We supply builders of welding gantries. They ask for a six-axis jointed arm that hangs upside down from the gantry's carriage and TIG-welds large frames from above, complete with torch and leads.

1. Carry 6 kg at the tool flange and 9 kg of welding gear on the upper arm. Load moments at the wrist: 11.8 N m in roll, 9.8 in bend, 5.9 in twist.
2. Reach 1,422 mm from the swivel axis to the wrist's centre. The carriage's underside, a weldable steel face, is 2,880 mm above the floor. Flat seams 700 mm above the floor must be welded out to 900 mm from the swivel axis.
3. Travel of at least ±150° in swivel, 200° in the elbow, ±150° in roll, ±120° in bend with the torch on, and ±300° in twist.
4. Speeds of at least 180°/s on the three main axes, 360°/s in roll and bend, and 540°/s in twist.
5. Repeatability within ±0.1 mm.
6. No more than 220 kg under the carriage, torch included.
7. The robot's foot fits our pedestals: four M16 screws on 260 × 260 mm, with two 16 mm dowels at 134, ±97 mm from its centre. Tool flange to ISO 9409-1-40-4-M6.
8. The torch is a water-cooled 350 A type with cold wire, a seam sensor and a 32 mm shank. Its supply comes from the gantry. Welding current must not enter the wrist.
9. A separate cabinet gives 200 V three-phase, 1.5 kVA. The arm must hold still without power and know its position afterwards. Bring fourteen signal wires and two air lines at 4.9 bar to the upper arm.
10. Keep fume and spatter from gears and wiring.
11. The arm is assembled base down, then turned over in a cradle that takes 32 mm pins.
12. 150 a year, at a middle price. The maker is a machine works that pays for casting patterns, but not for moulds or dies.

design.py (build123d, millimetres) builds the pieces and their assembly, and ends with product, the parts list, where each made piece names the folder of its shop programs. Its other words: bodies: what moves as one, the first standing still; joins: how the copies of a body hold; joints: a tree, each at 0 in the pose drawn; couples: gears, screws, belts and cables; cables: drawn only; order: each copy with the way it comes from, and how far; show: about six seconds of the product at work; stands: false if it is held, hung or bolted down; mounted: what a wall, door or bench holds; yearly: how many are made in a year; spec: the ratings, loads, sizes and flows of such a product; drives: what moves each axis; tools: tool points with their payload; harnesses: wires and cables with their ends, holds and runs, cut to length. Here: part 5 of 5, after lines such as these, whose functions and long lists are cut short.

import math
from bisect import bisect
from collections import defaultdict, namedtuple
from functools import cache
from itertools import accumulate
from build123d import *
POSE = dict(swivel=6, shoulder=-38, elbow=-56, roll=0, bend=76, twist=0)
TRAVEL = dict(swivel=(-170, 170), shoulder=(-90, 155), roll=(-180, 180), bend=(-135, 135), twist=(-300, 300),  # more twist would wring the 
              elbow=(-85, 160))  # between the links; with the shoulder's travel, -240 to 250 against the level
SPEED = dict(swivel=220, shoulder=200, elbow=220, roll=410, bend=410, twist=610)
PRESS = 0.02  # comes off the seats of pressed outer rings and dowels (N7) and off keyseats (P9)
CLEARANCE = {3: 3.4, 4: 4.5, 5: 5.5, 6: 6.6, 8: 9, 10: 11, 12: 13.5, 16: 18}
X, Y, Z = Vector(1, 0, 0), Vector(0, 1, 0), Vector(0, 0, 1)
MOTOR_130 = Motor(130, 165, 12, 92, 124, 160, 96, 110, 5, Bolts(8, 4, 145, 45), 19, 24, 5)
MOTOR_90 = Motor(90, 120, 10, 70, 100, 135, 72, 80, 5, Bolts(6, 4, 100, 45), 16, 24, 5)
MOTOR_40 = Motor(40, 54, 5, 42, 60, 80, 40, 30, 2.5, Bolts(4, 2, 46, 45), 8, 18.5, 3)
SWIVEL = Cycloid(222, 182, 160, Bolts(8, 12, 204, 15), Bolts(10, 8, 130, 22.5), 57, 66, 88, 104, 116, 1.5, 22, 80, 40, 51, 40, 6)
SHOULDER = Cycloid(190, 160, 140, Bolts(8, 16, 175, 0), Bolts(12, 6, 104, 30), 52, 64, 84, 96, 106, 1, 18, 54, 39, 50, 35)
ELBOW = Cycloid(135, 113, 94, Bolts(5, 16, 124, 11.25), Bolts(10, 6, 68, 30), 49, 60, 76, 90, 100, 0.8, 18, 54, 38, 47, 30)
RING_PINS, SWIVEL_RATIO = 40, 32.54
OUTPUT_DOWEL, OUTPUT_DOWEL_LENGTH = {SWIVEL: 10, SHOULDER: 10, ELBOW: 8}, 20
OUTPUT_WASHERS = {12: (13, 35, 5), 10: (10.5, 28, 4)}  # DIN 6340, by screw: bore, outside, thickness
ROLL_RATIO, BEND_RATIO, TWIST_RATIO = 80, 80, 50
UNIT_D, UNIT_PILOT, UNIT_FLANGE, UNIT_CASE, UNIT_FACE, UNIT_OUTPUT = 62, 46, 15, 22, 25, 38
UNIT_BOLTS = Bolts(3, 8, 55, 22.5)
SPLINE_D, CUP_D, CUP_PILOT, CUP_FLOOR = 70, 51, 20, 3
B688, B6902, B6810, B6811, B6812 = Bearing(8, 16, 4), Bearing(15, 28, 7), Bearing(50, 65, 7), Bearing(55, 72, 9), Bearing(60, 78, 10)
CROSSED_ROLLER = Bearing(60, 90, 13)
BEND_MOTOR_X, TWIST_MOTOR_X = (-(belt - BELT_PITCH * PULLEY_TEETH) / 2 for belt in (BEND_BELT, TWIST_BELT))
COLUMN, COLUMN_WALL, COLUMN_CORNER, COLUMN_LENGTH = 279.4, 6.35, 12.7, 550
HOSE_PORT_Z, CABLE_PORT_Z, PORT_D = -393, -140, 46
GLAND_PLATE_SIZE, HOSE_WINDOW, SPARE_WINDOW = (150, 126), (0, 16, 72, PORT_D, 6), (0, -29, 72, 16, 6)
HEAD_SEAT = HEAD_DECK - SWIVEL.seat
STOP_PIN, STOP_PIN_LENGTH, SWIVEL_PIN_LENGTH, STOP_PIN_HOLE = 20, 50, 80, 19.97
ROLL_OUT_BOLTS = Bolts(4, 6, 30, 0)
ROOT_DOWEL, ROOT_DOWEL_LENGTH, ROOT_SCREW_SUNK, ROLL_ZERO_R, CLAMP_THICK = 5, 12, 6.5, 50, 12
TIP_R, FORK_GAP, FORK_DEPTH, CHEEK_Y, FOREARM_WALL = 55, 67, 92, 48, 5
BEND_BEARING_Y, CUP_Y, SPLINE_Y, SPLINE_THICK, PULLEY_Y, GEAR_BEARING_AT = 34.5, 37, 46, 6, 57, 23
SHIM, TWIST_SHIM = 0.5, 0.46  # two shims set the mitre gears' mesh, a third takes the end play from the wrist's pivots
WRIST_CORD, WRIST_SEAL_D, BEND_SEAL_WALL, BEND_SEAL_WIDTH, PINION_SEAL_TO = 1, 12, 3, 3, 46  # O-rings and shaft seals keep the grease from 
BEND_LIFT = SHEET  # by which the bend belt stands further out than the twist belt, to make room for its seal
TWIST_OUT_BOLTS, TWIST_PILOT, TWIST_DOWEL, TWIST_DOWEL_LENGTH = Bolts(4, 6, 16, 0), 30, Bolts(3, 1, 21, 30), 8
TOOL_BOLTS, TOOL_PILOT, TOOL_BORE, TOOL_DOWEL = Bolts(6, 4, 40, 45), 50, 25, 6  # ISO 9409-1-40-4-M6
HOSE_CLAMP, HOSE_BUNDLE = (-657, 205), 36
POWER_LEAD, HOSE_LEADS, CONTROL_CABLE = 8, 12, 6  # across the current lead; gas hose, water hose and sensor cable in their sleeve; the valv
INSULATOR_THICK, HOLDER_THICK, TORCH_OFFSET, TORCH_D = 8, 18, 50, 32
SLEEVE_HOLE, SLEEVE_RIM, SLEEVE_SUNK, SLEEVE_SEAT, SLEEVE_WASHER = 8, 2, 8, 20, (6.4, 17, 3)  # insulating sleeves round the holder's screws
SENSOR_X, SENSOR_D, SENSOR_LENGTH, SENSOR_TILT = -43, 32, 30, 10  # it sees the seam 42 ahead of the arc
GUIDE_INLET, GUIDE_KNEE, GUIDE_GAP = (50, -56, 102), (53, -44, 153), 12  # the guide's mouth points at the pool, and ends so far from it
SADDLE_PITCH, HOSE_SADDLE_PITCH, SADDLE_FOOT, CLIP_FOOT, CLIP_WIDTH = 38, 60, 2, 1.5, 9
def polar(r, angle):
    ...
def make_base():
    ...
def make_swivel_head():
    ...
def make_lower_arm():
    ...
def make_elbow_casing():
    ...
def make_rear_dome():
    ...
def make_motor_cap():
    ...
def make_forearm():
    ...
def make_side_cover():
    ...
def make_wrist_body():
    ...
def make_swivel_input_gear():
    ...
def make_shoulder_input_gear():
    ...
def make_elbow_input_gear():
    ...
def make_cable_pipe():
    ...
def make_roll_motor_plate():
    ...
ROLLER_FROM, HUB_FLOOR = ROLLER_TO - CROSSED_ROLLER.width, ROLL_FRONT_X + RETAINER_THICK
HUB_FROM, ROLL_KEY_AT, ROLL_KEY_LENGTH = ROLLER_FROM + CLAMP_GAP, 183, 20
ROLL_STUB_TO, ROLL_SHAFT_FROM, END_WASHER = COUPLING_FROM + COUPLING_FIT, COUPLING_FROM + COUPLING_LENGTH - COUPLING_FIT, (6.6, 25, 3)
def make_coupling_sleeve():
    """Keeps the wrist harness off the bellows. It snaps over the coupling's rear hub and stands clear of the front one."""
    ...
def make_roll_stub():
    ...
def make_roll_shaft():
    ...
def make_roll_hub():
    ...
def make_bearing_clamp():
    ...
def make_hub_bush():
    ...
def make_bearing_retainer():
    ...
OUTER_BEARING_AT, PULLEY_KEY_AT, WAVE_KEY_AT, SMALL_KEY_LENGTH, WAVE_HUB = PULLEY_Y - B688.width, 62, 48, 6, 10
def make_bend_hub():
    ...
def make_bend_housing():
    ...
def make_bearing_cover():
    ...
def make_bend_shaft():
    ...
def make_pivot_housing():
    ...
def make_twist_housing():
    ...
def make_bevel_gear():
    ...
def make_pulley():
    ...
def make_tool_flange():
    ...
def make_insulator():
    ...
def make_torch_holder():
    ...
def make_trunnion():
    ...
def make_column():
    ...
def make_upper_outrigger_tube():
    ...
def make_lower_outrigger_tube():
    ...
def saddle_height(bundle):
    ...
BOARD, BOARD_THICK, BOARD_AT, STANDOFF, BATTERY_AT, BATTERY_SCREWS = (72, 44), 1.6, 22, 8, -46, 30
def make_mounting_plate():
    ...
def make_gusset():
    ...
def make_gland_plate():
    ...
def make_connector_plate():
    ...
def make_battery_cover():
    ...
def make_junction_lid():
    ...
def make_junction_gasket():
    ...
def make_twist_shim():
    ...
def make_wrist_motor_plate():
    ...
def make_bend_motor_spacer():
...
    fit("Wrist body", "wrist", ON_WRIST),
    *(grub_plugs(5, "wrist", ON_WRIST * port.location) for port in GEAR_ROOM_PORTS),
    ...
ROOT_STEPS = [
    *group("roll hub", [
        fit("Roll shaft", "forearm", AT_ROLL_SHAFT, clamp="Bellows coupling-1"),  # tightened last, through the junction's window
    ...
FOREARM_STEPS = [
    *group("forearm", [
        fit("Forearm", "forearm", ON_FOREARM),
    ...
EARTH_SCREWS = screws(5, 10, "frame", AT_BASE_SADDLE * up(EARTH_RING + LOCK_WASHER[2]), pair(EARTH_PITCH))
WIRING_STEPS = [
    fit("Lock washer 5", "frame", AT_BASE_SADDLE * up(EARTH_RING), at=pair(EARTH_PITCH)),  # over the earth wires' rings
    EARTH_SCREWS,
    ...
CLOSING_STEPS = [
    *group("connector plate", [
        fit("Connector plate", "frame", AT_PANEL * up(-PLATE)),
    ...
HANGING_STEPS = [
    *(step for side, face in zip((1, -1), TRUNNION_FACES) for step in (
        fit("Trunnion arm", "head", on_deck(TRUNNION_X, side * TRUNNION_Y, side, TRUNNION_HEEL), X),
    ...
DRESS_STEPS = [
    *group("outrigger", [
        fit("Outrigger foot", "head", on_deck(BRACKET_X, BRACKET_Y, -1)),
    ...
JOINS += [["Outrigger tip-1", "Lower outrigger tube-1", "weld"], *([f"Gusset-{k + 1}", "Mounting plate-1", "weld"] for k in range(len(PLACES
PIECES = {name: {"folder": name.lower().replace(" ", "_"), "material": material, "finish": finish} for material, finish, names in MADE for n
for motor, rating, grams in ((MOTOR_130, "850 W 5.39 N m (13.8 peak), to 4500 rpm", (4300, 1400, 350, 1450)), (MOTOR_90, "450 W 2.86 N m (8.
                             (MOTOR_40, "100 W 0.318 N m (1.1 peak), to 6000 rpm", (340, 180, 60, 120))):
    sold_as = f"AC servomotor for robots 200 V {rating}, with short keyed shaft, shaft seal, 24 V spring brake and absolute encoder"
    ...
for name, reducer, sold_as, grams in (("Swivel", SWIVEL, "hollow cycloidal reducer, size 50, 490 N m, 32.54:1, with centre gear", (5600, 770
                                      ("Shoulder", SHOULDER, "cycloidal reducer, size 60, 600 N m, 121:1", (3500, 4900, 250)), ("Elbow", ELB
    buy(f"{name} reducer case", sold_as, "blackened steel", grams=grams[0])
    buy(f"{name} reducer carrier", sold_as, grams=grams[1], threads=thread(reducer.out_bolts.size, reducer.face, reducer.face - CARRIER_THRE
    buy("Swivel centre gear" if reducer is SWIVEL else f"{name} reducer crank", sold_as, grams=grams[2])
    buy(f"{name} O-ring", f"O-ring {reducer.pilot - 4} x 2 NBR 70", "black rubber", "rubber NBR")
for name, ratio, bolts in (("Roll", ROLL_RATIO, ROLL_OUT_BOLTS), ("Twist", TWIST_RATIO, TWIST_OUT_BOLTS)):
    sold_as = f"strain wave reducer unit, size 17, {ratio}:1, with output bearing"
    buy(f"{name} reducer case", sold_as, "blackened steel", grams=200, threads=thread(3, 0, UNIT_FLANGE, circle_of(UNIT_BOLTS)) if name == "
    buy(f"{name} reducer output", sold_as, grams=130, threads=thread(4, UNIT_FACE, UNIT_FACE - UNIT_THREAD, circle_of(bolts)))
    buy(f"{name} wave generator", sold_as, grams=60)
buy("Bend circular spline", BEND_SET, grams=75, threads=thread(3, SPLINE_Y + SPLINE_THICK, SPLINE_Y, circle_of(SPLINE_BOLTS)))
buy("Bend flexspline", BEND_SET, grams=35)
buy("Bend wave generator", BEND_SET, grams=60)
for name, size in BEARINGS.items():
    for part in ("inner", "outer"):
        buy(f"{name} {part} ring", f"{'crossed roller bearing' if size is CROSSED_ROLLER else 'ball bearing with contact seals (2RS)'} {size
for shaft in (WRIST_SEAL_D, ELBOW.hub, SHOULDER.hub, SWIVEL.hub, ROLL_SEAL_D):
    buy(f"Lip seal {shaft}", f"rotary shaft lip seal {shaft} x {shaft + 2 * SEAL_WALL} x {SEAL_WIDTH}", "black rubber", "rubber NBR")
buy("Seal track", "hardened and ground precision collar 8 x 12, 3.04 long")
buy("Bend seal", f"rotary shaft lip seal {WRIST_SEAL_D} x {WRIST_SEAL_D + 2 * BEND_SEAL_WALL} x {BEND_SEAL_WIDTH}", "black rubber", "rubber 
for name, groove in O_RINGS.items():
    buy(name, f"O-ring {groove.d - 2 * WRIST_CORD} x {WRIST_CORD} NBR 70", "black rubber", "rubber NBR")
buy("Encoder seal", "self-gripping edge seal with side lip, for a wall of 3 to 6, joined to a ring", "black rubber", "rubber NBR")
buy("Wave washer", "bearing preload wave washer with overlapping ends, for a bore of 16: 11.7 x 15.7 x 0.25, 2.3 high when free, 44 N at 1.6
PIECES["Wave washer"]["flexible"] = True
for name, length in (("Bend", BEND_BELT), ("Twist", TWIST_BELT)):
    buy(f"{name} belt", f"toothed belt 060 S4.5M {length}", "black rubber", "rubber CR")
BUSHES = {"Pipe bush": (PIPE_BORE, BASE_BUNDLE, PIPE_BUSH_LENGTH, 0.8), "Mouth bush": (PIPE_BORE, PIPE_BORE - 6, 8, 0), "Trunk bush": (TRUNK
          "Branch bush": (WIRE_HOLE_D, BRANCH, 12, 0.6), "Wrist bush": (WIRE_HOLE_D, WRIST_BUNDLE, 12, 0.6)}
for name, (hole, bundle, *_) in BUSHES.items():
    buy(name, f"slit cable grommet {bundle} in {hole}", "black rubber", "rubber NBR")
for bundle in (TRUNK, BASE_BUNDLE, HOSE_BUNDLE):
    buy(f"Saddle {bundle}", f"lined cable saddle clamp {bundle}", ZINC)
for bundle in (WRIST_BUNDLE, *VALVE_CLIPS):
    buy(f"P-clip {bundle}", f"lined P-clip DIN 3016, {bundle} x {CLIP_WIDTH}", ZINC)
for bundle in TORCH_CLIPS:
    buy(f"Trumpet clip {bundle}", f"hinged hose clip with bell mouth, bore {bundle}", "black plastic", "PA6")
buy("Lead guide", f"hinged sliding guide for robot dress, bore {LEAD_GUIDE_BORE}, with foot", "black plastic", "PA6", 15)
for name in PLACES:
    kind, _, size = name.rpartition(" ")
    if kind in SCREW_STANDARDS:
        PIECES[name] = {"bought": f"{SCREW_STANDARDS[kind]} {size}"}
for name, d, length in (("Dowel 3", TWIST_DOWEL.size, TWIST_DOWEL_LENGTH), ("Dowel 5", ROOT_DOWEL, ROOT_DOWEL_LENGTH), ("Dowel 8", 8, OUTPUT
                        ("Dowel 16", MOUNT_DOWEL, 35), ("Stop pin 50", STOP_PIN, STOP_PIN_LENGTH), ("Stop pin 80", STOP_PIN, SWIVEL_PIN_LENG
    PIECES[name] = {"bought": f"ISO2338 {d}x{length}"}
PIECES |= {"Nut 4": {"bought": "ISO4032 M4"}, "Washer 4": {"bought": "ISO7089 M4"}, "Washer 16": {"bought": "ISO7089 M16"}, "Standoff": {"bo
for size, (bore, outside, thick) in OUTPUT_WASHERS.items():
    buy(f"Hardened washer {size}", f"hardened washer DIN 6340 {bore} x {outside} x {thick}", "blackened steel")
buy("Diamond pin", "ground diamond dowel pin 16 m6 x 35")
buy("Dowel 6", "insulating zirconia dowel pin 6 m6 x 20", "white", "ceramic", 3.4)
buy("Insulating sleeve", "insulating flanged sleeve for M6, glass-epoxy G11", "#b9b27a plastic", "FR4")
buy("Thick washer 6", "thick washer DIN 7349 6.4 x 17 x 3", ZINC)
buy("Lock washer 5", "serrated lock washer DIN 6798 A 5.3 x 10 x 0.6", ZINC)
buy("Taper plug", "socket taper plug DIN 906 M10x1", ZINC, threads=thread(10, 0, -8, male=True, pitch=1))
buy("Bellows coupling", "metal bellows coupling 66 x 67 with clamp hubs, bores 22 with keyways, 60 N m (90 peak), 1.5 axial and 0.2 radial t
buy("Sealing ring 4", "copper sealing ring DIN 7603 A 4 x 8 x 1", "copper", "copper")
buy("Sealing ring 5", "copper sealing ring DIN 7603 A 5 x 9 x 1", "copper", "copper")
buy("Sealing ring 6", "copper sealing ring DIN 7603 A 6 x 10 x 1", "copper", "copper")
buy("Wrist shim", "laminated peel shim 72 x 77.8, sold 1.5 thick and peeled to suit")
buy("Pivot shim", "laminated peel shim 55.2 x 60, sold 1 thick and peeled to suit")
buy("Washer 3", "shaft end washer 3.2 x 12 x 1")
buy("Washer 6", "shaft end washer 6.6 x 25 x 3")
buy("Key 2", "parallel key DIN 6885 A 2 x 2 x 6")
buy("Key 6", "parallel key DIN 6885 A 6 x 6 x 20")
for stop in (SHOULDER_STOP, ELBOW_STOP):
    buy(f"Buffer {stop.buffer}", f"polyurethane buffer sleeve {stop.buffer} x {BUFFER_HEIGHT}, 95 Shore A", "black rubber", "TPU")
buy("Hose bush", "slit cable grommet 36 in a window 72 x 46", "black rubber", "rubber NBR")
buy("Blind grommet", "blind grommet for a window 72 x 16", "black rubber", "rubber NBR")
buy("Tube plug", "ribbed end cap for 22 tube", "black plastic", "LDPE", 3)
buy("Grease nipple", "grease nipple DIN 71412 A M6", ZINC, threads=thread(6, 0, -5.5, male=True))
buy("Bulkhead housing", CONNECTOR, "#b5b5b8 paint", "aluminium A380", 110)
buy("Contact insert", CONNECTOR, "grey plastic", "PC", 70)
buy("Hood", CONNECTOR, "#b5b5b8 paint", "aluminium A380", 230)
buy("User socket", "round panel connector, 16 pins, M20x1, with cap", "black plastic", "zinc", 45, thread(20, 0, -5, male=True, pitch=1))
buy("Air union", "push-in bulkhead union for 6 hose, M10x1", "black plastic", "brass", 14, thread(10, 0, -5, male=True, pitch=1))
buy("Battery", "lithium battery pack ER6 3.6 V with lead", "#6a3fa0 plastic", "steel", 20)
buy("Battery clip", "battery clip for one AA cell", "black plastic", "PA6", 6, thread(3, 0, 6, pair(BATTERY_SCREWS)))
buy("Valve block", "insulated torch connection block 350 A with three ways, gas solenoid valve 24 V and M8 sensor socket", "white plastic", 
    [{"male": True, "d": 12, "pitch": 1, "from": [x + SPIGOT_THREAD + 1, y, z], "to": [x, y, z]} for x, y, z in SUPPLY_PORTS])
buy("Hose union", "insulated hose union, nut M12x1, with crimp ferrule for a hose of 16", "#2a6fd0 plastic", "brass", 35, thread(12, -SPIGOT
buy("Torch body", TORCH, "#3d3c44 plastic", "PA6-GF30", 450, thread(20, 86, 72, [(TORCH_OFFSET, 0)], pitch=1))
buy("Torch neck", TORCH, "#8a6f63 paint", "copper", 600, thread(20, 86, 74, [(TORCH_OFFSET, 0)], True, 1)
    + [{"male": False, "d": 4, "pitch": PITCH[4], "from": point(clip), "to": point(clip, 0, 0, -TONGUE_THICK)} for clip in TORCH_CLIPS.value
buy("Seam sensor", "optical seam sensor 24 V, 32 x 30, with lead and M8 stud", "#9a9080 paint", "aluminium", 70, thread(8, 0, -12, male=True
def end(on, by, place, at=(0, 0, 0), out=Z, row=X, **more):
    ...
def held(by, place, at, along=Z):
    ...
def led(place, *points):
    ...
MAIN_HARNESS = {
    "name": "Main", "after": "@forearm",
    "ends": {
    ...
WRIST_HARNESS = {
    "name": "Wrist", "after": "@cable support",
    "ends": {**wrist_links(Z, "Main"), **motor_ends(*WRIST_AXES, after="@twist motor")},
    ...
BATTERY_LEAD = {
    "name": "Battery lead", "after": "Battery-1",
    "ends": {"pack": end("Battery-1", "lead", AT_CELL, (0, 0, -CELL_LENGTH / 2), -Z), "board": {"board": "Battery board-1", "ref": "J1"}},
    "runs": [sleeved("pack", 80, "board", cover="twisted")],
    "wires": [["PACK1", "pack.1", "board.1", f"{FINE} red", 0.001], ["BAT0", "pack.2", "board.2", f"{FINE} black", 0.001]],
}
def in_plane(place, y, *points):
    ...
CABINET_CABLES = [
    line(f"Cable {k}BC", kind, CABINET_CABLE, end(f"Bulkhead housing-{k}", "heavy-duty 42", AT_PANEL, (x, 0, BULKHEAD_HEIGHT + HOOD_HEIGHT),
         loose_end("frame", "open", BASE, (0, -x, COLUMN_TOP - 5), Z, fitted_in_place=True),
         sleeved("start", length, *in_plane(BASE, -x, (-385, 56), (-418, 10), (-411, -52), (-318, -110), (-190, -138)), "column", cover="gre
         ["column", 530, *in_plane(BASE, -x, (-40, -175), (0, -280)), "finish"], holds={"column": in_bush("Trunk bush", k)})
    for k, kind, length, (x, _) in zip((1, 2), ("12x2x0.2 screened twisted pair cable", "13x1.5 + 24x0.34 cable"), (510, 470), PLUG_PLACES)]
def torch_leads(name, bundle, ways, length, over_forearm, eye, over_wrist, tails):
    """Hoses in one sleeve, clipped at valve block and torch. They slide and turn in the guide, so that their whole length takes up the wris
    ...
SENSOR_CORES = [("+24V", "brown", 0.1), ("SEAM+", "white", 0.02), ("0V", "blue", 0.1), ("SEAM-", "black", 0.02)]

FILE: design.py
CURRENT_HARNESS = torch_leads("Power lead", POWER_LEAD, {0: ("rubber hose for return water, round the welding current braid", 8)}, 1150,
                              [(-440, -15, 85), (-395, -66, 15), (-335, -45, -62), (-280, 8, -82)], 6, [(-135, 75, -95), (-55, 135, -105), (-25, 195, -50), (-25, 215, 45), (15, 160, 140)], (73.05, 30))

HOSE_HARNESS = torch_leads("Torch hoses", HOSE_LEADS, dict.fromkeys((1, 2), ("PU hose 6x4", 6)), 1070,
                           [(-420, 58, 80), (-345, 84, 20), (-290, 66, -50)], -6, [(-140, 82, -85), (-70, 138, -90), (-45, 190, -32), (-35, 205, 52), (10, 155, 135)], (73.8, 40.35))
HOSE_HARNESS["ends"] |= {"socket": end("Valve block-1", "M8 4", AT_VALVES, SENSOR_SOCKET, X, Y), "sensor": end("Seam sensor-1", "lead", AT_SENSOR, (0, SENSOR_D / 2, 20), Y)}
HOSE_HARNESS["holds"]["body"] = held("tape", ON_FLANGE * Pos(TORCH_OFFSET, 0, 72) * Rot(0, 0, 120), (25, 0, 0), Y) | {"on": "Torch body-1"}
HOSE_HARNESS["runs"] += [["socket", 55, "valve"], ["torch", 69, "body"], ["body", 115, *led(ON_FLANGE, (4, 36, 60), (-28, 44, 46)), "sensor"]]
HOSE_HARNESS["cables"] += [{"kind": "2x2x0.08 screened twisted pair robot cable", "d": 3.5, "from": "socket", "to": "sensor",
                            "cores": [[net, str(k), str(k), colour, amps] for k, (net, colour, amps) in enumerate(SENSOR_CORES, 1)]}]
HARNESSES = [MAIN_HARNESS, WRIST_HARNESS, BATTERY_LEAD, *CABINET_CABLES, CURRENT_HARNESS, HOSE_HARNESS]


# Power source, water cooler, gas bottle and wire feeder ride on the gantry and are left out. Their lines leave the column in one sleeve:
#   current and return water in one hose, shielding gas, and cooling water, to the valve block's three ports
#   filler wire in a conduit with a quick coupling, along the outrigger to the torch's wire guide
#   a screened cable with 24 V for gas valve and seam sensor and the sensor's data pair, along the outrigger to the valve block
def hose(d, finish, *legs):
    """A hose, cable or wire conduit as it hangs, through (body, points) in turn."""
    bodies, points = zip(*((body, Vector(at)) for body, spots in legs for at in spots))
    pulls = [Vector(), *((b - a) / (b - a).length ** 2 for a, b in zip(points, points[1:])), Vector()]
    ways = [(before + after).normalized() for before, after in zip(pulls, pulls[1:])]
    return {"d": d, "finish": finish, "through": [[body, list(at), [round(v, 4) for v in way]] for body, at, way in zip(bodies, points, ways)]}


def at_union(k):
    """A supply hose leaves its union straight, and droops."""
    return "casing", in_plane(PLACES["Hose union"][k] * Pos(SUPPLY_BEND, 0, UNION_LENGTH - SPIGOT_THREAD), 0, *(polar(SUPPLY_BEND, 180 - angle) for angle in (40, 4, 0)))


def along_outrigger(y, *onward):
    return "head", led(ON_HEAD, (-648, y, 232), (-600, y + 4, 256), (-500, y, 298), (-450, y, 302), (-400, y, 302), (-250, y, 302), (20, y, 302), *onward)


HOSE_GREY, HOSE_TURQUOISE, CONDUIT = "#8f8c90 plastic", "#2f9fc0 plastic", "#3a3430 plastic"
SLEEVE_END, SUPPLY_BEND = (-646, 60, 1049), 55
CONDUIT_COUPLING = [(378, 250), (422, 240)]
# The sideways bow of sleeve and loops is the slack for the whole travel of swivel, shoulder and elbow
SLEEVE_BOW = [(-340, 90, -350), (-625, 250, -235), (-775, 310, -105), (-770, 195, 15)]
HOSE_LOOPS = [(HOSE_GREY, [(-675, 135, 1310), (-635, 135, 1390), (-465, 5, 1445), (-330, -90, 1375)]),
              (HOSE_GREY, [(-675, 115, 1325), (-640, 130, 1430), (-500, 20, 1505), (-355, -65, 1445)]),
              (HOSE_TURQUOISE, [(-710, 140, 1325), (-675, 150, 1465), (-560, 70, 1550), (-400, -30, 1515), (-310, -50, 1410)])]
CABLES = [
    hose(HOSE_BUNDLE - 1, HOSE_GREY, ("frame", led(BASE, *((x - COLUMN / 2, 0, HOSE_PORT_Z + HOSE_WINDOW[1]) for x in (20, -30)), *SLEEVE_BOW[:2])),
         ("head", [*led(BASE, *SLEEVE_BOW[2:]), *led(AT_HOSE_SADDLE, *((0, y, saddle_height(HOSE_BUNDLE)) for y in (45, 0, -45))), *led(ON_HEAD, (-645, 66, 395), (-639, 60, 722), SLEEVE_END)])),
    *(hose(SUPPLY_HOSE, colour, ("head", [point(ON_HEAD * Pos(SLEEVE_END), *polar(9.5, 30 - 120 * k), -10), *led(ON_HEAD, *loop[:3])]),
           ("casing", led(ON_HEAD, *loop[3:])), at_union(k)) for k, (colour, loop) in enumerate(HOSE_LOOPS)),
    hose(8, CONDUIT, along_outrigger(82, (130, 72, 300), (200, 30, 294)), ("head", in_plane(ON_HEAD, 0, (265, 283), *CONDUIT_COUPLING, (674, 206), (931, 200), (1142, 289), (1219, 447))),
         ("forearm", [*in_plane(ON_HEAD, 0, (1142, 609), (944, 708)), *led(ON_FOREARM, (185, 10, -45), (170, 0, -40), (95, -55, 45))]),
         ("flange", led(ON_FLANGE, *(Vector(GUIDE_INLET) - GUIDE_FEED * back for back in (15, 0))))),
    hose(16, CONDUIT, ("head", in_plane(ON_HEAD, 0, *CONDUIT_COUPLING))),
    hose(CONTROL_CABLE, CONDUIT, along_outrigger(90, (180, 72, 340), (258, 38, 415), (285, 5, 478)),
         ("arm", led(ON_ARM, (310, -30, -145), (510, -60, -245), (590, -75, -260), (580, -90, -130), (575, -100, -5), (550, -100, 175))),
         ("casing", [*led(ON_CASING, (365, -70, 280), (225, 2, 262)), *led(AT_VALVE_CLIPS[CONTROL_CABLE] * Pos(clip_eye(CONTROL_CABLE)), *((0, y, 0) for y in (-22, -16, 0, 6))),
                     *led(AT_VALVES * Pos(CONTROL_INLET), (8, 0, 0), (0, 0, 0))])),
]


# ================================================================ motion
def hinge(name, on, moves, place, way=Z):
    joint = {"name": name, "type": "hinge", "on": on, "moves": moves, "at": point(place), "axis": heading(place, way)}
    return joint | {"range": [end - POSE[name] for end in TRAVEL[name]]} if name in TRAVEL else joint


def spindle(body, on, place, way=Z):
    return hinge(body, on, body, place, way)


def couple(follows, drive, between, **how):
    return {"follows": follows, "drive": drive, "between": between, **how}


def drive(joint, motor, number, rated, peak, **more):
    return {"joint": joint, "by": [f"Motor {motor.square} {part}-{number}" for part in ("stator", "rotor")], "rated": rated, "peak": peak, "speed": SPEED[joint], "brake": True, **more}


JOINTS = [
    hinge("swivel", "frame", "head", BASE * up(HEAD_SEAT)),
    hinge("shoulder", "head", "arm", ON_ARM, Y),  # past 100 the elbow must open, or the torch meets the column
    hinge("elbow", "arm", "casing", ON_CASING, -Y),
    hinge("roll", "casing", "forearm", AT_ROLL * up(ROLLER_FROM)),
    hinge("bend", "forearm", "wrist", ON_WRIST, -Y),  # near both ends the torch holder passes the forearm only when it is twisted crosswise
    hinge("twist", "wrist", "flange", ON_FLANGE),
    spindle("swivel gear", "head", AT_SWIVEL, -Z),
    spindle("swivel rotor", "head", AT_SWIVEL_MOTOR, -Z),
    spindle("shoulder rotor", "head", AT_SHOULDER, -Z),
    spindle("elbow rotor", "casing", AT_ELBOW, -Z),
    *(spindle(f"{axis} crank {k}", "arm", place * Rot(0, 0, CARRIER_TURN[reducer]) * Pos(*at, reducer.start), -Z)
      for axis, reducer, place in (("shoulder", SHOULDER, AT_SHOULDER), ("elbow", ELBOW, AT_ELBOW)) for k, at in enumerate(crank_places(reducer), 1)),
    spindle("roll rotor", "casing", AT_ROLL_MOTOR),
    spindle("bend input", "forearm", AT_BEND * up(SPLINE_Y), -Z),
    spindle("bend rotor", "forearm", AT_BEND_BELT * Pos(BEND_MOTOR_X, 0, CHEEK_Y), -Z),
    spindle("twist input", "wrist", AT_TWIST * up(GEAR_BEARING_AT)),
    # Its bearings are in the forearm, on the bend axis; it hangs on the wrist here because the controller turns it with the bend
    spindle("twist pinion", "wrist", AT_PIVOT * up(GEAR_BEARING_AT)),
    spindle("twist rotor", "forearm", AT_PIVOT * Pos(TWIST_MOTOR_X, 0, CHEEK_Y)),
]
COUPLES = [
    couple("swivel gear", "swivel", ["Swivel centre gear-1", "Swivel reducer carrier-1"], ratio=SWIVEL_RATIO, unit=True),
    couple("swivel rotor", "swivel gear", ["Swivel input gear-1", "Swivel centre gear-1"], ratio=-SWIVEL.wheel / SWIVEL.pinion),
    *(couple(f"{axis.lower()} crank {k}", axis.lower(), [f"{axis} reducer crank-{k}", f"{axis} reducer {part}-1"], ratio=-RING_PINS, unit=True)
      for axis, part in (("Shoulder", "carrier"), ("Elbow", "case")) for k in (1, 2)),
    # The cranks orbit with the carrier, which adds one turn of the motor in each 120; it is counted into the mesh's ratio
    *(couple(f"{axis.lower()} rotor", f"{axis.lower()} crank 1", [f"{axis} input gear-1", f"{axis} reducer crank-1"], ratio=-reducer.wheel / reducer.pinion - 1 / RING_PINS)
      for axis, reducer in (("Shoulder", SHOULDER), ("Elbow", ELBOW))),
    couple("roll rotor", "roll", ["Roll wave generator-1", "Roll reducer output-1"], ratio=-ROLL_RATIO, unit=True),
    couple("bend input", "bend", ["Bend wave generator-1", "Bend flexspline-1"], ratio=-BEND_RATIO, unit=True),
    couple("bend rotor", "bend input", ["Pulley-3", "Pulley-2"], belt="Bend belt-1"),
    couple("twist input", "twist", ["Twist wave generator-1", "Twist reducer output-1"], ratio=-TWIST_RATIO, unit=True),
    couple("twist pinion", "twist input", ["Bevel gear-2", "Bevel gear-1"], ratio=-1),
    couple("twist rotor", "twist pinion", ["Pulley-4", "Pulley-1"], belt="Twist belt-1"),
]


def copies(name, piece):
    return [place * piece for place in PLACES[name]]


if __name__ == "__main__":
    assembly = Compound(children=[
        *copies("Base", make_base()),  # Base
        *copies("Lip seal 40", make_lip_seal(40)),  # Lip seal 40
        *copies("Taper plug", make_set_screw(10, 8)),  # Taper plug
        *copies("Lock washer 5", make_washer(*LOCK_WASHER)),  # Lock washer 5
        *copies("Screw M5x10", make_screw(5, 10)),  # Screw M5x10
        *copies("Saddle 20", make_saddle(20, SADDLE_PITCH)),  # Saddle 20
        *copies("Screw M4x10", make_screw(4, 10)),  # Screw M4x10
        *copies("Swivel head", make_swivel_head()),  # Swivel head
        *copies("Bearing 6810 inner ring", make_inner_ring(B6810)),  # Bearing 6810 inner ring
        *copies("Bearing 6810 outer ring", make_outer_ring(B6810)),  # Bearing 6810 outer ring
        *copies("Cable pipe", make_cable_pipe()),  # Cable pipe
        *copies("Swivel reducer case", make_cycloid_case(SWIVEL)),  # Swivel reducer case
        *copies("Swivel reducer carrier", make_cycloid_carrier(SWIVEL)),  # Swivel reducer carrier
        *copies("Swivel centre gear", make_swivel_centre_gear()),  # Swivel centre gear
        *copies("Dowel 10", make_dowel(10, OUTPUT_DOWEL_LENGTH)),  # Dowel 10
        *copies("Swivel O-ring", make_o_ring(SWIVEL.pilot)),  # Swivel O-ring
        *copies("Screw M8x35", make_screw(8, 35)),  # Screw M8x35
        *copies("Stop pin 80", make_dowel(STOP_PIN, SWIVEL_PIN_LENGTH)),  # Stop pin 80
        *copies("Buffer 32", make_buffer(32)),  # Buffer 32
        *copies("Screw M10x35", make_screw(10, 35)),  # Screw M10x35
        *copies("Pipe bush", make_bush(*BUSHES["Pipe bush"])),  # Pipe bush
        *copies("Mouth bush", make_bush(*BUSHES["Mouth bush"])),  # Mouth bush
        *copies("Motor 90 stator", make_motor_stator(MOTOR_90)),  # Motor 90 stator
        *copies("Motor 90 brake", make_motor_brake(MOTOR_90)),  # Motor 90 brake
        *copies("Motor 90 encoder", make_motor_encoder(MOTOR_90)),  # Motor 90 encoder
        *copies("Motor 90 rotor", make_motor_rotor(MOTOR_90)),  # Motor 90 rotor
        *copies("Swivel input gear", make_swivel_input_gear()),  # Swivel input gear
        *copies("Sealing ring 5", make_washer(5.2, 9, 1)),  # Sealing ring 5
        *copies("Screw M5x40", make_screw(5, 40)),  # Screw M5x40
        *copies("Screw M6x20", make_screw(6, 20)),  # Screw M6x20
        *copies("Grease nipple", make_grease_nipple()),  # Grease nipple
        *copies("Sealing ring 6", make_washer(6.2, 10, 1)),  # Sealing ring 6
        *copies("Screw M6x8", make_screw(6, 8)),  # Screw M6x8
        *copies("Cable bracket", make_cable_bracket()),  # Cable bracket
        *copies("Saddle 17", make_saddle(17, SADDLE_PITCH)),  # Saddle 17
        *copies("Screw M4x8", make_screw(4, 8)),  # Screw M4x8
        *copies("Screw M8x20", make_screw(8, 20)),  # Screw M8x20
        *copies("Shoulder reducer case", make_cycloid_case(SHOULDER)),  # Shoulder reducer case
        *copies("Shoulder reducer carrier", make_cycloid_carrier(SHOULDER)),  # Shoulder reducer carrier
        *copies("Shoulder reducer crank", make_cycloid_crank(SHOULDER)),  # Shoulder reducer crank
        *copies("Shoulder O-ring", make_o_ring(SHOULDER.pilot)),  # Shoulder O-ring
        *copies("Lip seal 35", make_lip_seal(35)),  # Lip seal 35
        *copies("Motor 130 stator", make_motor_stator(MOTOR_130)),  # Motor 130 stator
        *copies("Motor 130 brake", make_motor_brake(MOTOR_130)),  # Motor 130 brake
        *copies("Motor 130 encoder", make_motor_encoder(MOTOR_130)),  # Motor 130 encoder
        *copies("Motor 130 rotor", make_motor_rotor(MOTOR_130)),  # Motor 130 rotor
        *copies("Shoulder input gear", make_shoulder_input_gear()),  # Shoulder input gear
        *copies("Screw M8x25", make_screw(8, 25)),  # Screw M8x25
        *copies("Lower arm", make_lower_arm()),  # Lower arm
        *copies("Stop pin 50", make_dowel(STOP_PIN, STOP_PIN_LENGTH)),  # Stop pin 50
        *copies("Buffer 40", make_buffer(40)),  # Buffer 40
        *copies("Hardened washer 12", make_washer(*OUTPUT_WASHERS[12])),  # Hardened washer 12
        *copies("Screw M12x40", make_screw(12, 40)),  # Screw M12x40
        *copies("Elbow casing", make_elbow_casing()),  # Elbow casing
        *copies("Elbow reducer case", make_cycloid_case(ELBOW)),  # Elbow reducer case
        *copies("Elbow reducer carrier", make_cycloid_carrier(ELBOW)),  # Elbow reducer carrier
        *copies("Elbow reducer crank", make_cycloid_crank(ELBOW)),  # Elbow reducer crank
        *copies("Dowel 8", make_dowel(8, OUTPUT_DOWEL_LENGTH)),  # Dowel 8
        *copies("Elbow O-ring", make_o_ring(ELBOW.pilot)),  # Elbow O-ring
        *copies("Screw M5x25", make_screw(5, 25)),  # Screw M5x25
        *copies("Lip seal 30", make_lip_seal(30)),  # Lip seal 30
        *copies("Elbow input gear", make_elbow_input_gear()),  # Elbow input gear
        *copies("Screw M5x35", make_screw(5, 35)),  # Screw M5x35
        *copies("Hardened washer 10", make_washer(*OUTPUT_WASHERS[10])),  # Hardened washer 10
        *copies("Roll motor plate", make_roll_motor_plate()),  # Roll motor plate
        *copies("Motor 40 stator", make_motor_stator(MOTOR_40)),  # Motor 40 stator
        *copies("Motor 40 brake", make_motor_brake(MOTOR_40)),  # Motor 40 brake
        *copies("Motor 40 encoder", make_motor_encoder(MOTOR_40)),  # Motor 40 encoder
        *copies("Motor 40 rotor", make_motor_rotor(MOTOR_40)),  # Motor 40 rotor
        *copies("Roll wave generator", make_wave_generator(UNIT_CUP)),  # Roll wave generator
        *copies("Washer 3", make_washer(3.2, 12, 1)),  # Washer 3
        *copies("Button screw M3x8", make_button_screw(8)),  # Button screw M3x8
        *copies("Roll reducer case", make_unit_case(UNIT_BOLTS.size)),  # Roll reducer case
        *copies("Roll reducer output", make_unit_output(ROLL_OUT_BOLTS, UNIT_OUTPUT)),  # Roll reducer output
        *copies("Screw M3x16", make_screw(3, 16)),  # Screw M3x16
        *copies("Set screw M5x5", make_set_screw(5, 5)),  # Set screw M5x5
        *copies("Roll stub", make_roll_stub()),  # Roll stub
        *copies("Screw M4x12", make_screw(4, 12)),  # Screw M4x12
        *copies("Bellows coupling", make_bellows_coupling()),  # Bellows coupling
        *copies("Coupling sleeve", make_coupling_sleeve()),  # Coupling sleeve
        *copies("Branch bush", make_bush(*BUSHES["Branch bush"])),  # Branch bush
        *copies("Wrist bush", make_bush(*BUSHES["Wrist bush"])),  # Wrist bush
        *copies("Screw M5x20", make_screw(5, 20)),  # Screw M5x20
        *copies("Junction gasket", make_junction_gasket()),  # Junction gasket
        *copies("Wrist body", make_wrist_body()),  # Wrist body
        *copies("Bearing 6811 inner ring", make_inner_ring(B6811)),  # Bearing 6811 inner ring
        *copies("Bearing 6811 outer ring", make_outer_ring(B6811)),  # Bearing 6811 outer ring
        *copies("Twist shim", make_twist_shim()),  # Twist shim
        *copies("Bevel gear", make_bevel_gear()),  # Bevel gear
        *copies("Bearing 6902 inner ring", make_inner_ring(B6902)),  # Bearing 6902 inner ring
        *copies("Bearing 6902 outer ring", make_outer_ring(B6902)),  # Bearing 6902 outer ring
        *copies("Twist housing", make_twist_housing()),  # Twist housing
        *copies("O-ring 36", make_o_ring(36, WRIST_CORD)),  # O-ring 36
        *copies("Bearing 688 inner ring", make_inner_ring(B688)),  # Bearing 688 inner ring
        *copies("Bearing 688 outer ring", make_outer_ring(B688)),  # Bearing 688 outer ring
        *copies("Key 2", make_key(2, SMALL_KEY_LENGTH)),  # Key 2
        *copies("Set screw M4x4", make_set_screw(4, 4)),  # Set screw M4x4
        *copies("Twist wave generator", make_wave_generator(UNIT_CUP)),  # Twist wave generator
        *copies("Twist reducer case", make_unit_case(CLEARANCE[UNIT_BOLTS.size])),  # Twist reducer case
        *copies("Twist reducer output", make_unit_output(TWIST_OUT_BOLTS, TWIST_PILOT)),  # Twist reducer output
        *copies("Screw M3x30", make_screw(3, 30)),  # Screw M3x30
        *copies("Dowel 3", make_dowel(TWIST_DOWEL.size, TWIST_DOWEL_LENGTH)),  # Dowel 3
        *copies("Tool flange", make_tool_flange()),  # Tool flange
        *copies("Roll shaft", make_roll_shaft()),  # Roll shaft
        *copies("Key 6", make_key(6, ROLL_KEY_LENGTH)),  # Key 6
        *copies("Roll hub", make_roll_hub()),  # Roll hub
        *copies("Washer 6", make_washer(*END_WASHER)),  # Washer 6
        *copies("Screw M6x16", make_screw(6, 16)),  # Screw M6x16
        *copies("Dowel 5", make_dowel(ROOT_DOWEL, ROOT_DOWEL_LENGTH)),  # Dowel 5
        *copies("Bearing retainer", make_bearing_retainer()),  # Bearing retainer
        *copies("Lip seal 70", make_lip_seal(70)),  # Lip seal 70
        *copies("Crossed roller inner ring", make_inner_ring(CROSSED_ROLLER)),  # Crossed roller inner ring
        *copies("Crossed roller outer ring", make_outer_ring(CROSSED_ROLLER)),  # Crossed roller outer ring
        *copies("Bearing clamp", make_bearing_clamp()),  # Bearing clamp
        *copies("Hub bush", make_hub_bush()),  # Hub bush
        *copies("Forearm", make_forearm()),  # Forearm
        *copies("Pivot housing", make_pivot_housing()),  # Pivot housing
        *copies("Lip seal 12", make_lip_seal(12)),  # Lip seal 12
        *copies("O-ring 55", make_o_ring(55, WRIST_CORD)),  # O-ring 55
        *copies("Pivot shim", make_washer(55.2, 60, SHIM)),  # Pivot shim
        *copies("Pulley", make_pulley()),  # Pulley
        *copies("Bend hub", make_bend_hub()),  # Bend hub
        *copies("Wave washer", make_wave_washer()),  # Wave washer
        *copies("Bearing 6812 inner ring", make_inner_ring(B6812)),  # Bearing 6812 inner ring
        *copies("Bearing 6812 outer ring", make_outer_ring(B6812)),  # Bearing 6812 outer ring
        *copies("Bend flexspline", make_flexspline()),  # Bend flexspline
        *copies("Screw M4x16", make_screw(4, 16)),  # Screw M4x16
        *copies("Wrist shim", make_washer(72, 77.8, SHIM)),  # Wrist shim
        *copies("Bend housing", make_bend_housing()),  # Bend housing
        *copies("O-ring 78", make_o_ring(78, WRIST_CORD)),  # O-ring 78
        *copies("Bend circular spline", make_circular_spline()),  # Bend circular spline
        *copies("Screw M3x10", make_screw(3, 10)),  # Screw M3x10
        *copies("Bend shaft", make_bend_shaft()),  # Bend shaft
        *copies("Bend wave generator", make_wave_generator(CUP_D - 2)),  # Bend wave generator
        *copies("Bearing cover", make_bearing_cover()),  # Bearing cover
        *copies("Seal track", make_washer(B688.bore, WRIST_SEAL_D, BEND_LIFT)),  # Seal track
        *copies("Bend seal", make_lip_seal(WRIST_SEAL_D, BEND_SEAL_WALL, BEND_SEAL_WIDTH)),  # Bend seal
        *copies("O-ring 54", make_o_ring(54, WRIST_CORD)),  # O-ring 54
        *copies("Sealing ring 4", make_washer(4.2, 8, 1)),  # Sealing ring 4
        *copies("Screw M4x5", make_screw(4, 5)),  # Screw M4x5
        *copies("Screw M3x12", make_screw(3, 12)),  # Screw M3x12
        *copies("Cable support", make_cable_support()),  # Cable support
        *copies("P-clip 8", make_p_clip(8)),  # P-clip 8
        *copies("Nut 4", make_nut()),  # Nut 4
        *copies("Bend motor spacer", make_bend_motor_spacer()),  # Bend motor spacer
        *copies("Wrist motor plate", make_wrist_motor_plate()),  # Wrist motor plate
        *copies("Washer 4", make_washer(4.3, 9, 0.8)),  # Washer 4
        *copies("Bend belt", make_belt(BEND_MOTOR_X)),  # Bend belt
        *copies("Pulley flange", make_pulley_flange()),  # Pulley flange
        *copies("Twist belt", make_belt(TWIST_MOTOR_X)),  # Twist belt
        *copies("Screw M4x20", make_screw(4, 20)),  # Screw M4x20
        *copies("Connector plate", make_connector_plate()),  # Connector plate
        *copies("Bulkhead housing", make_bulkhead_housing()),  # Bulkhead housing
        *copies("Contact insert", make_contact_insert()),  # Contact insert
        *copies("User socket", make_user_socket()),  # User socket
        *copies("Air union", make_air_union()),  # Air union
        *copies("Screw M5x12", make_screw(5, 12)),  # Screw M5x12
        *copies("Battery cover", make_battery_cover()),  # Battery cover
        *copies("Standoff", make_washer(3, 4.2, STANDOFF)),  # Standoff
        *copies("Battery board", make_battery_board()),  # Battery board
        *copies("Button screw M3x6", make_button_screw(6)),  # Button screw M3x6
        *copies("Battery clip", make_battery_clip()),  # Battery clip
        *copies("Battery", make_battery()),  # Battery
        *copies("Junction lid", make_junction_lid()),  # Junction lid
        *copies("Lid bush", make_lid_bush()),  # Lid bush
        *copies("Lid bracket", make_lid_bracket()),  # Lid bracket
        *copies("Cable guard", make_cable_guard()),  # Cable guard
        *copies("Motor cap", make_motor_cap()),  # Motor cap
        *copies("Encoder seal", make_encoder_seal()),  # Encoder seal
        *copies("Rear dome", make_rear_dome()),  # Rear dome
        *copies("Side cover", make_side_cover()),  # Side cover
        *copies("Trunnion arm", make_trunnion_arm()),  # Trunnion arm
        *copies("Trunnion", make_trunnion()),  # Trunnion
        *copies("Mounting plate", make_mounting_plate()),  # Mounting plate
        *copies("Column", make_column()),  # Column
        *copies("Gusset", make_gusset()),  # Gusset
        *copies("Dowel 16", make_dowel(16, 35)),  # Dowel 16
        *copies("Diamond pin", make_diamond_pin()),  # Diamond pin
        *copies("Gland plate", make_gland_plate()),  # Gland plate
        *copies("Hose bush", make_gland_insert(HOSE_WINDOW, HOSE_BUNDLE)),  # Hose bush
        *copies("Blind grommet", make_gland_insert(SPARE_WINDOW)),  # Blind grommet
        *copies("Trunk bush", make_bush(*BUSHES["Trunk bush"])),  # Trunk bush
        *copies("Washer 16", make_washer(17, 30, 3)),  # Washer 16
        *copies("Screw M16x45", make_screw(16, 45)),  # Screw M16x45
        *copies("Hood", make_hood()),  # Hood
        *copies("Outrigger foot", make_outrigger_foot()),  # Outrigger foot
        *copies("Upper outrigger tube", make_upper_outrigger_tube()),  # Upper outrigger tube
        *copies("Lower outrigger tube", make_lower_outrigger_tube()),  # Lower outrigger tube
        *copies("Outrigger tip", make_outrigger_tip()),  # Outrigger tip
        *copies("Tube plug", make_tube_plug()),  # Tube plug
        *copies("Saddle 36", make_saddle(36, HOSE_SADDLE_PITCH)),  # Saddle 36
        *copies("Hose bracket", make_hose_bracket()),  # Hose bracket
        *copies("Screw M6x12", make_screw(6, 12)),  # Screw M6x12
        *copies("Valve block", make_valve_block()),  # Valve block
        *copies("Hose union", make_hose_union()),  # Hose union
        *copies("Valve cover", make_valve_cover()),  # Valve cover
        *copies("Screw M4x40", make_screw(4, 40)),  # Screw M4x40
        *copies("Dowel 6", make_dowel(TOOL_DOWEL + PRESS / 2, 20)),  # Dowel 6
        *copies("Insulator", make_insulator()),  # Insulator
        *copies("Torch holder", make_torch_holder()),  # Torch holder
        *copies("Insulating sleeve", make_insulating_sleeve()),  # Insulating sleeve
        *copies("Thick washer 6", make_washer(*SLEEVE_WASHER)),  # Thick washer 6
        *copies("Screw M6x30", make_screw(6, 30)),  # Screw M6x30
        *copies("Seam sensor", make_seam_sensor()),  # Seam sensor
        *copies("Torch body", make_torch_body()),  # Torch body
        *copies("Torch neck", make_torch_neck()),  # Torch neck
        *copies("Screw M6x45", make_screw(6, 45)),  # Screw M6x45
        *copies("Trumpet clip 8", make_trumpet_clip(POWER_LEAD)),  # Trumpet clip 8
        *copies("Trumpet clip 12", make_trumpet_clip(HOSE_LEADS)),  # Trumpet clip 12
        *copies("Lead guide", make_lead_guide()),  # Lead guide
        *copies("P-clip 6", make_p_clip(6)),  # P-clip 6
        *copies("P-clip 12", make_p_clip(12)),  # P-clip 12
        *copies("Screw M4x6", make_screw(4, 6)),  # Screw M4x6
    ])

product = {
    "name": "Ceiling-mounted six-axis welding arm",
    "yearly": 150,  # of the ceiling version with its dress
    "pieces": PIECES,
    "bodies": BODIES,
    "joins": JOINS,
    "joints": JOINTS,
    "couples": COUPLES,
    # Rated: motor torque x ratio x 0.8 (cycloidal) or 0.7 (strain wave), or the reducer's own rating where that is less.
    "drives": [drive("swivel", MOTOR_90, 1, 270, 820), drive("shoulder", MOTOR_130, 1, 520, 1330), drive("elbow", MOTOR_90, 2, 245, 612),
               drive("roll", MOTOR_40, 1, 17.8, 43), drive("bend", MOTOR_40, 2, 17, 51), drive("twist", MOTOR_40, 3, 10, 23, **{"with": "bend"})],
    "tools": [{"on": "Tool flange-1", "at": point(ON_FLANGE), "payload_kg": 6}],
    "harnesses": HARNESSES,
    "cables": CABLES,
    "order": [*BASE_STEPS, *ARM_STEPS, *CASING_STEPS, *FOREARM_STEPS, *WIRING_STEPS, *CLOSING_STEPS, *HANGING_STEPS, *DRESS_STEPS],
    "show": [
        {"move": {"swivel": -35, "shoulder": 45, "elbow": 45, "roll": 25, "bend": -25, "twist": -30}, "seconds": 1.5},
        {"move": {"swivel": 25, "shoulder": 50, "elbow": 55, "roll": -25, "bend": -30, "twist": 30}, "seconds": 2.5, "steady": True},
        {"move": {"swivel": 10, "shoulder": 25, "elbow": 130, "roll": 0, "bend": -140, "twist": 0}, "seconds": 1.5},
        {"move": dict.fromkeys(POSE, 0), "seconds": 1.5},
    ],
    "stands": False,
    "mounted": ["Column-1"],  # its top is welded to the gantry's carriage, which is left out
    "spec": {"grams": 130000 + 68000,  # the arm, and an estimate for column, trunnions, dress and torch
             "volts": 200, "watts": 1500,
             "flows": [{"of": "air", "bar": 4.9, "in": point(PLACES["Air union"][k], 0, 0, 15), "out": point(PLACES["Air union"][k + 2], 0, 0, 15), "bore": 3.5} for k in (0, 1)],
             "loads": [{"on": "Tool flange-1", "newtons": 60}, {"on": "Hose bracket-1", "newtons": 90},  # 6 kg on the flange, 9 kg on the upper arm
                       *({"joint": joint, "newton_metres": moment} for joint, moment in (("roll", 11.8), ("bend", 9.8), ("twist", 5.9)))],
             "mates": [["Tool flange-1", "PCD 40"]]},
}
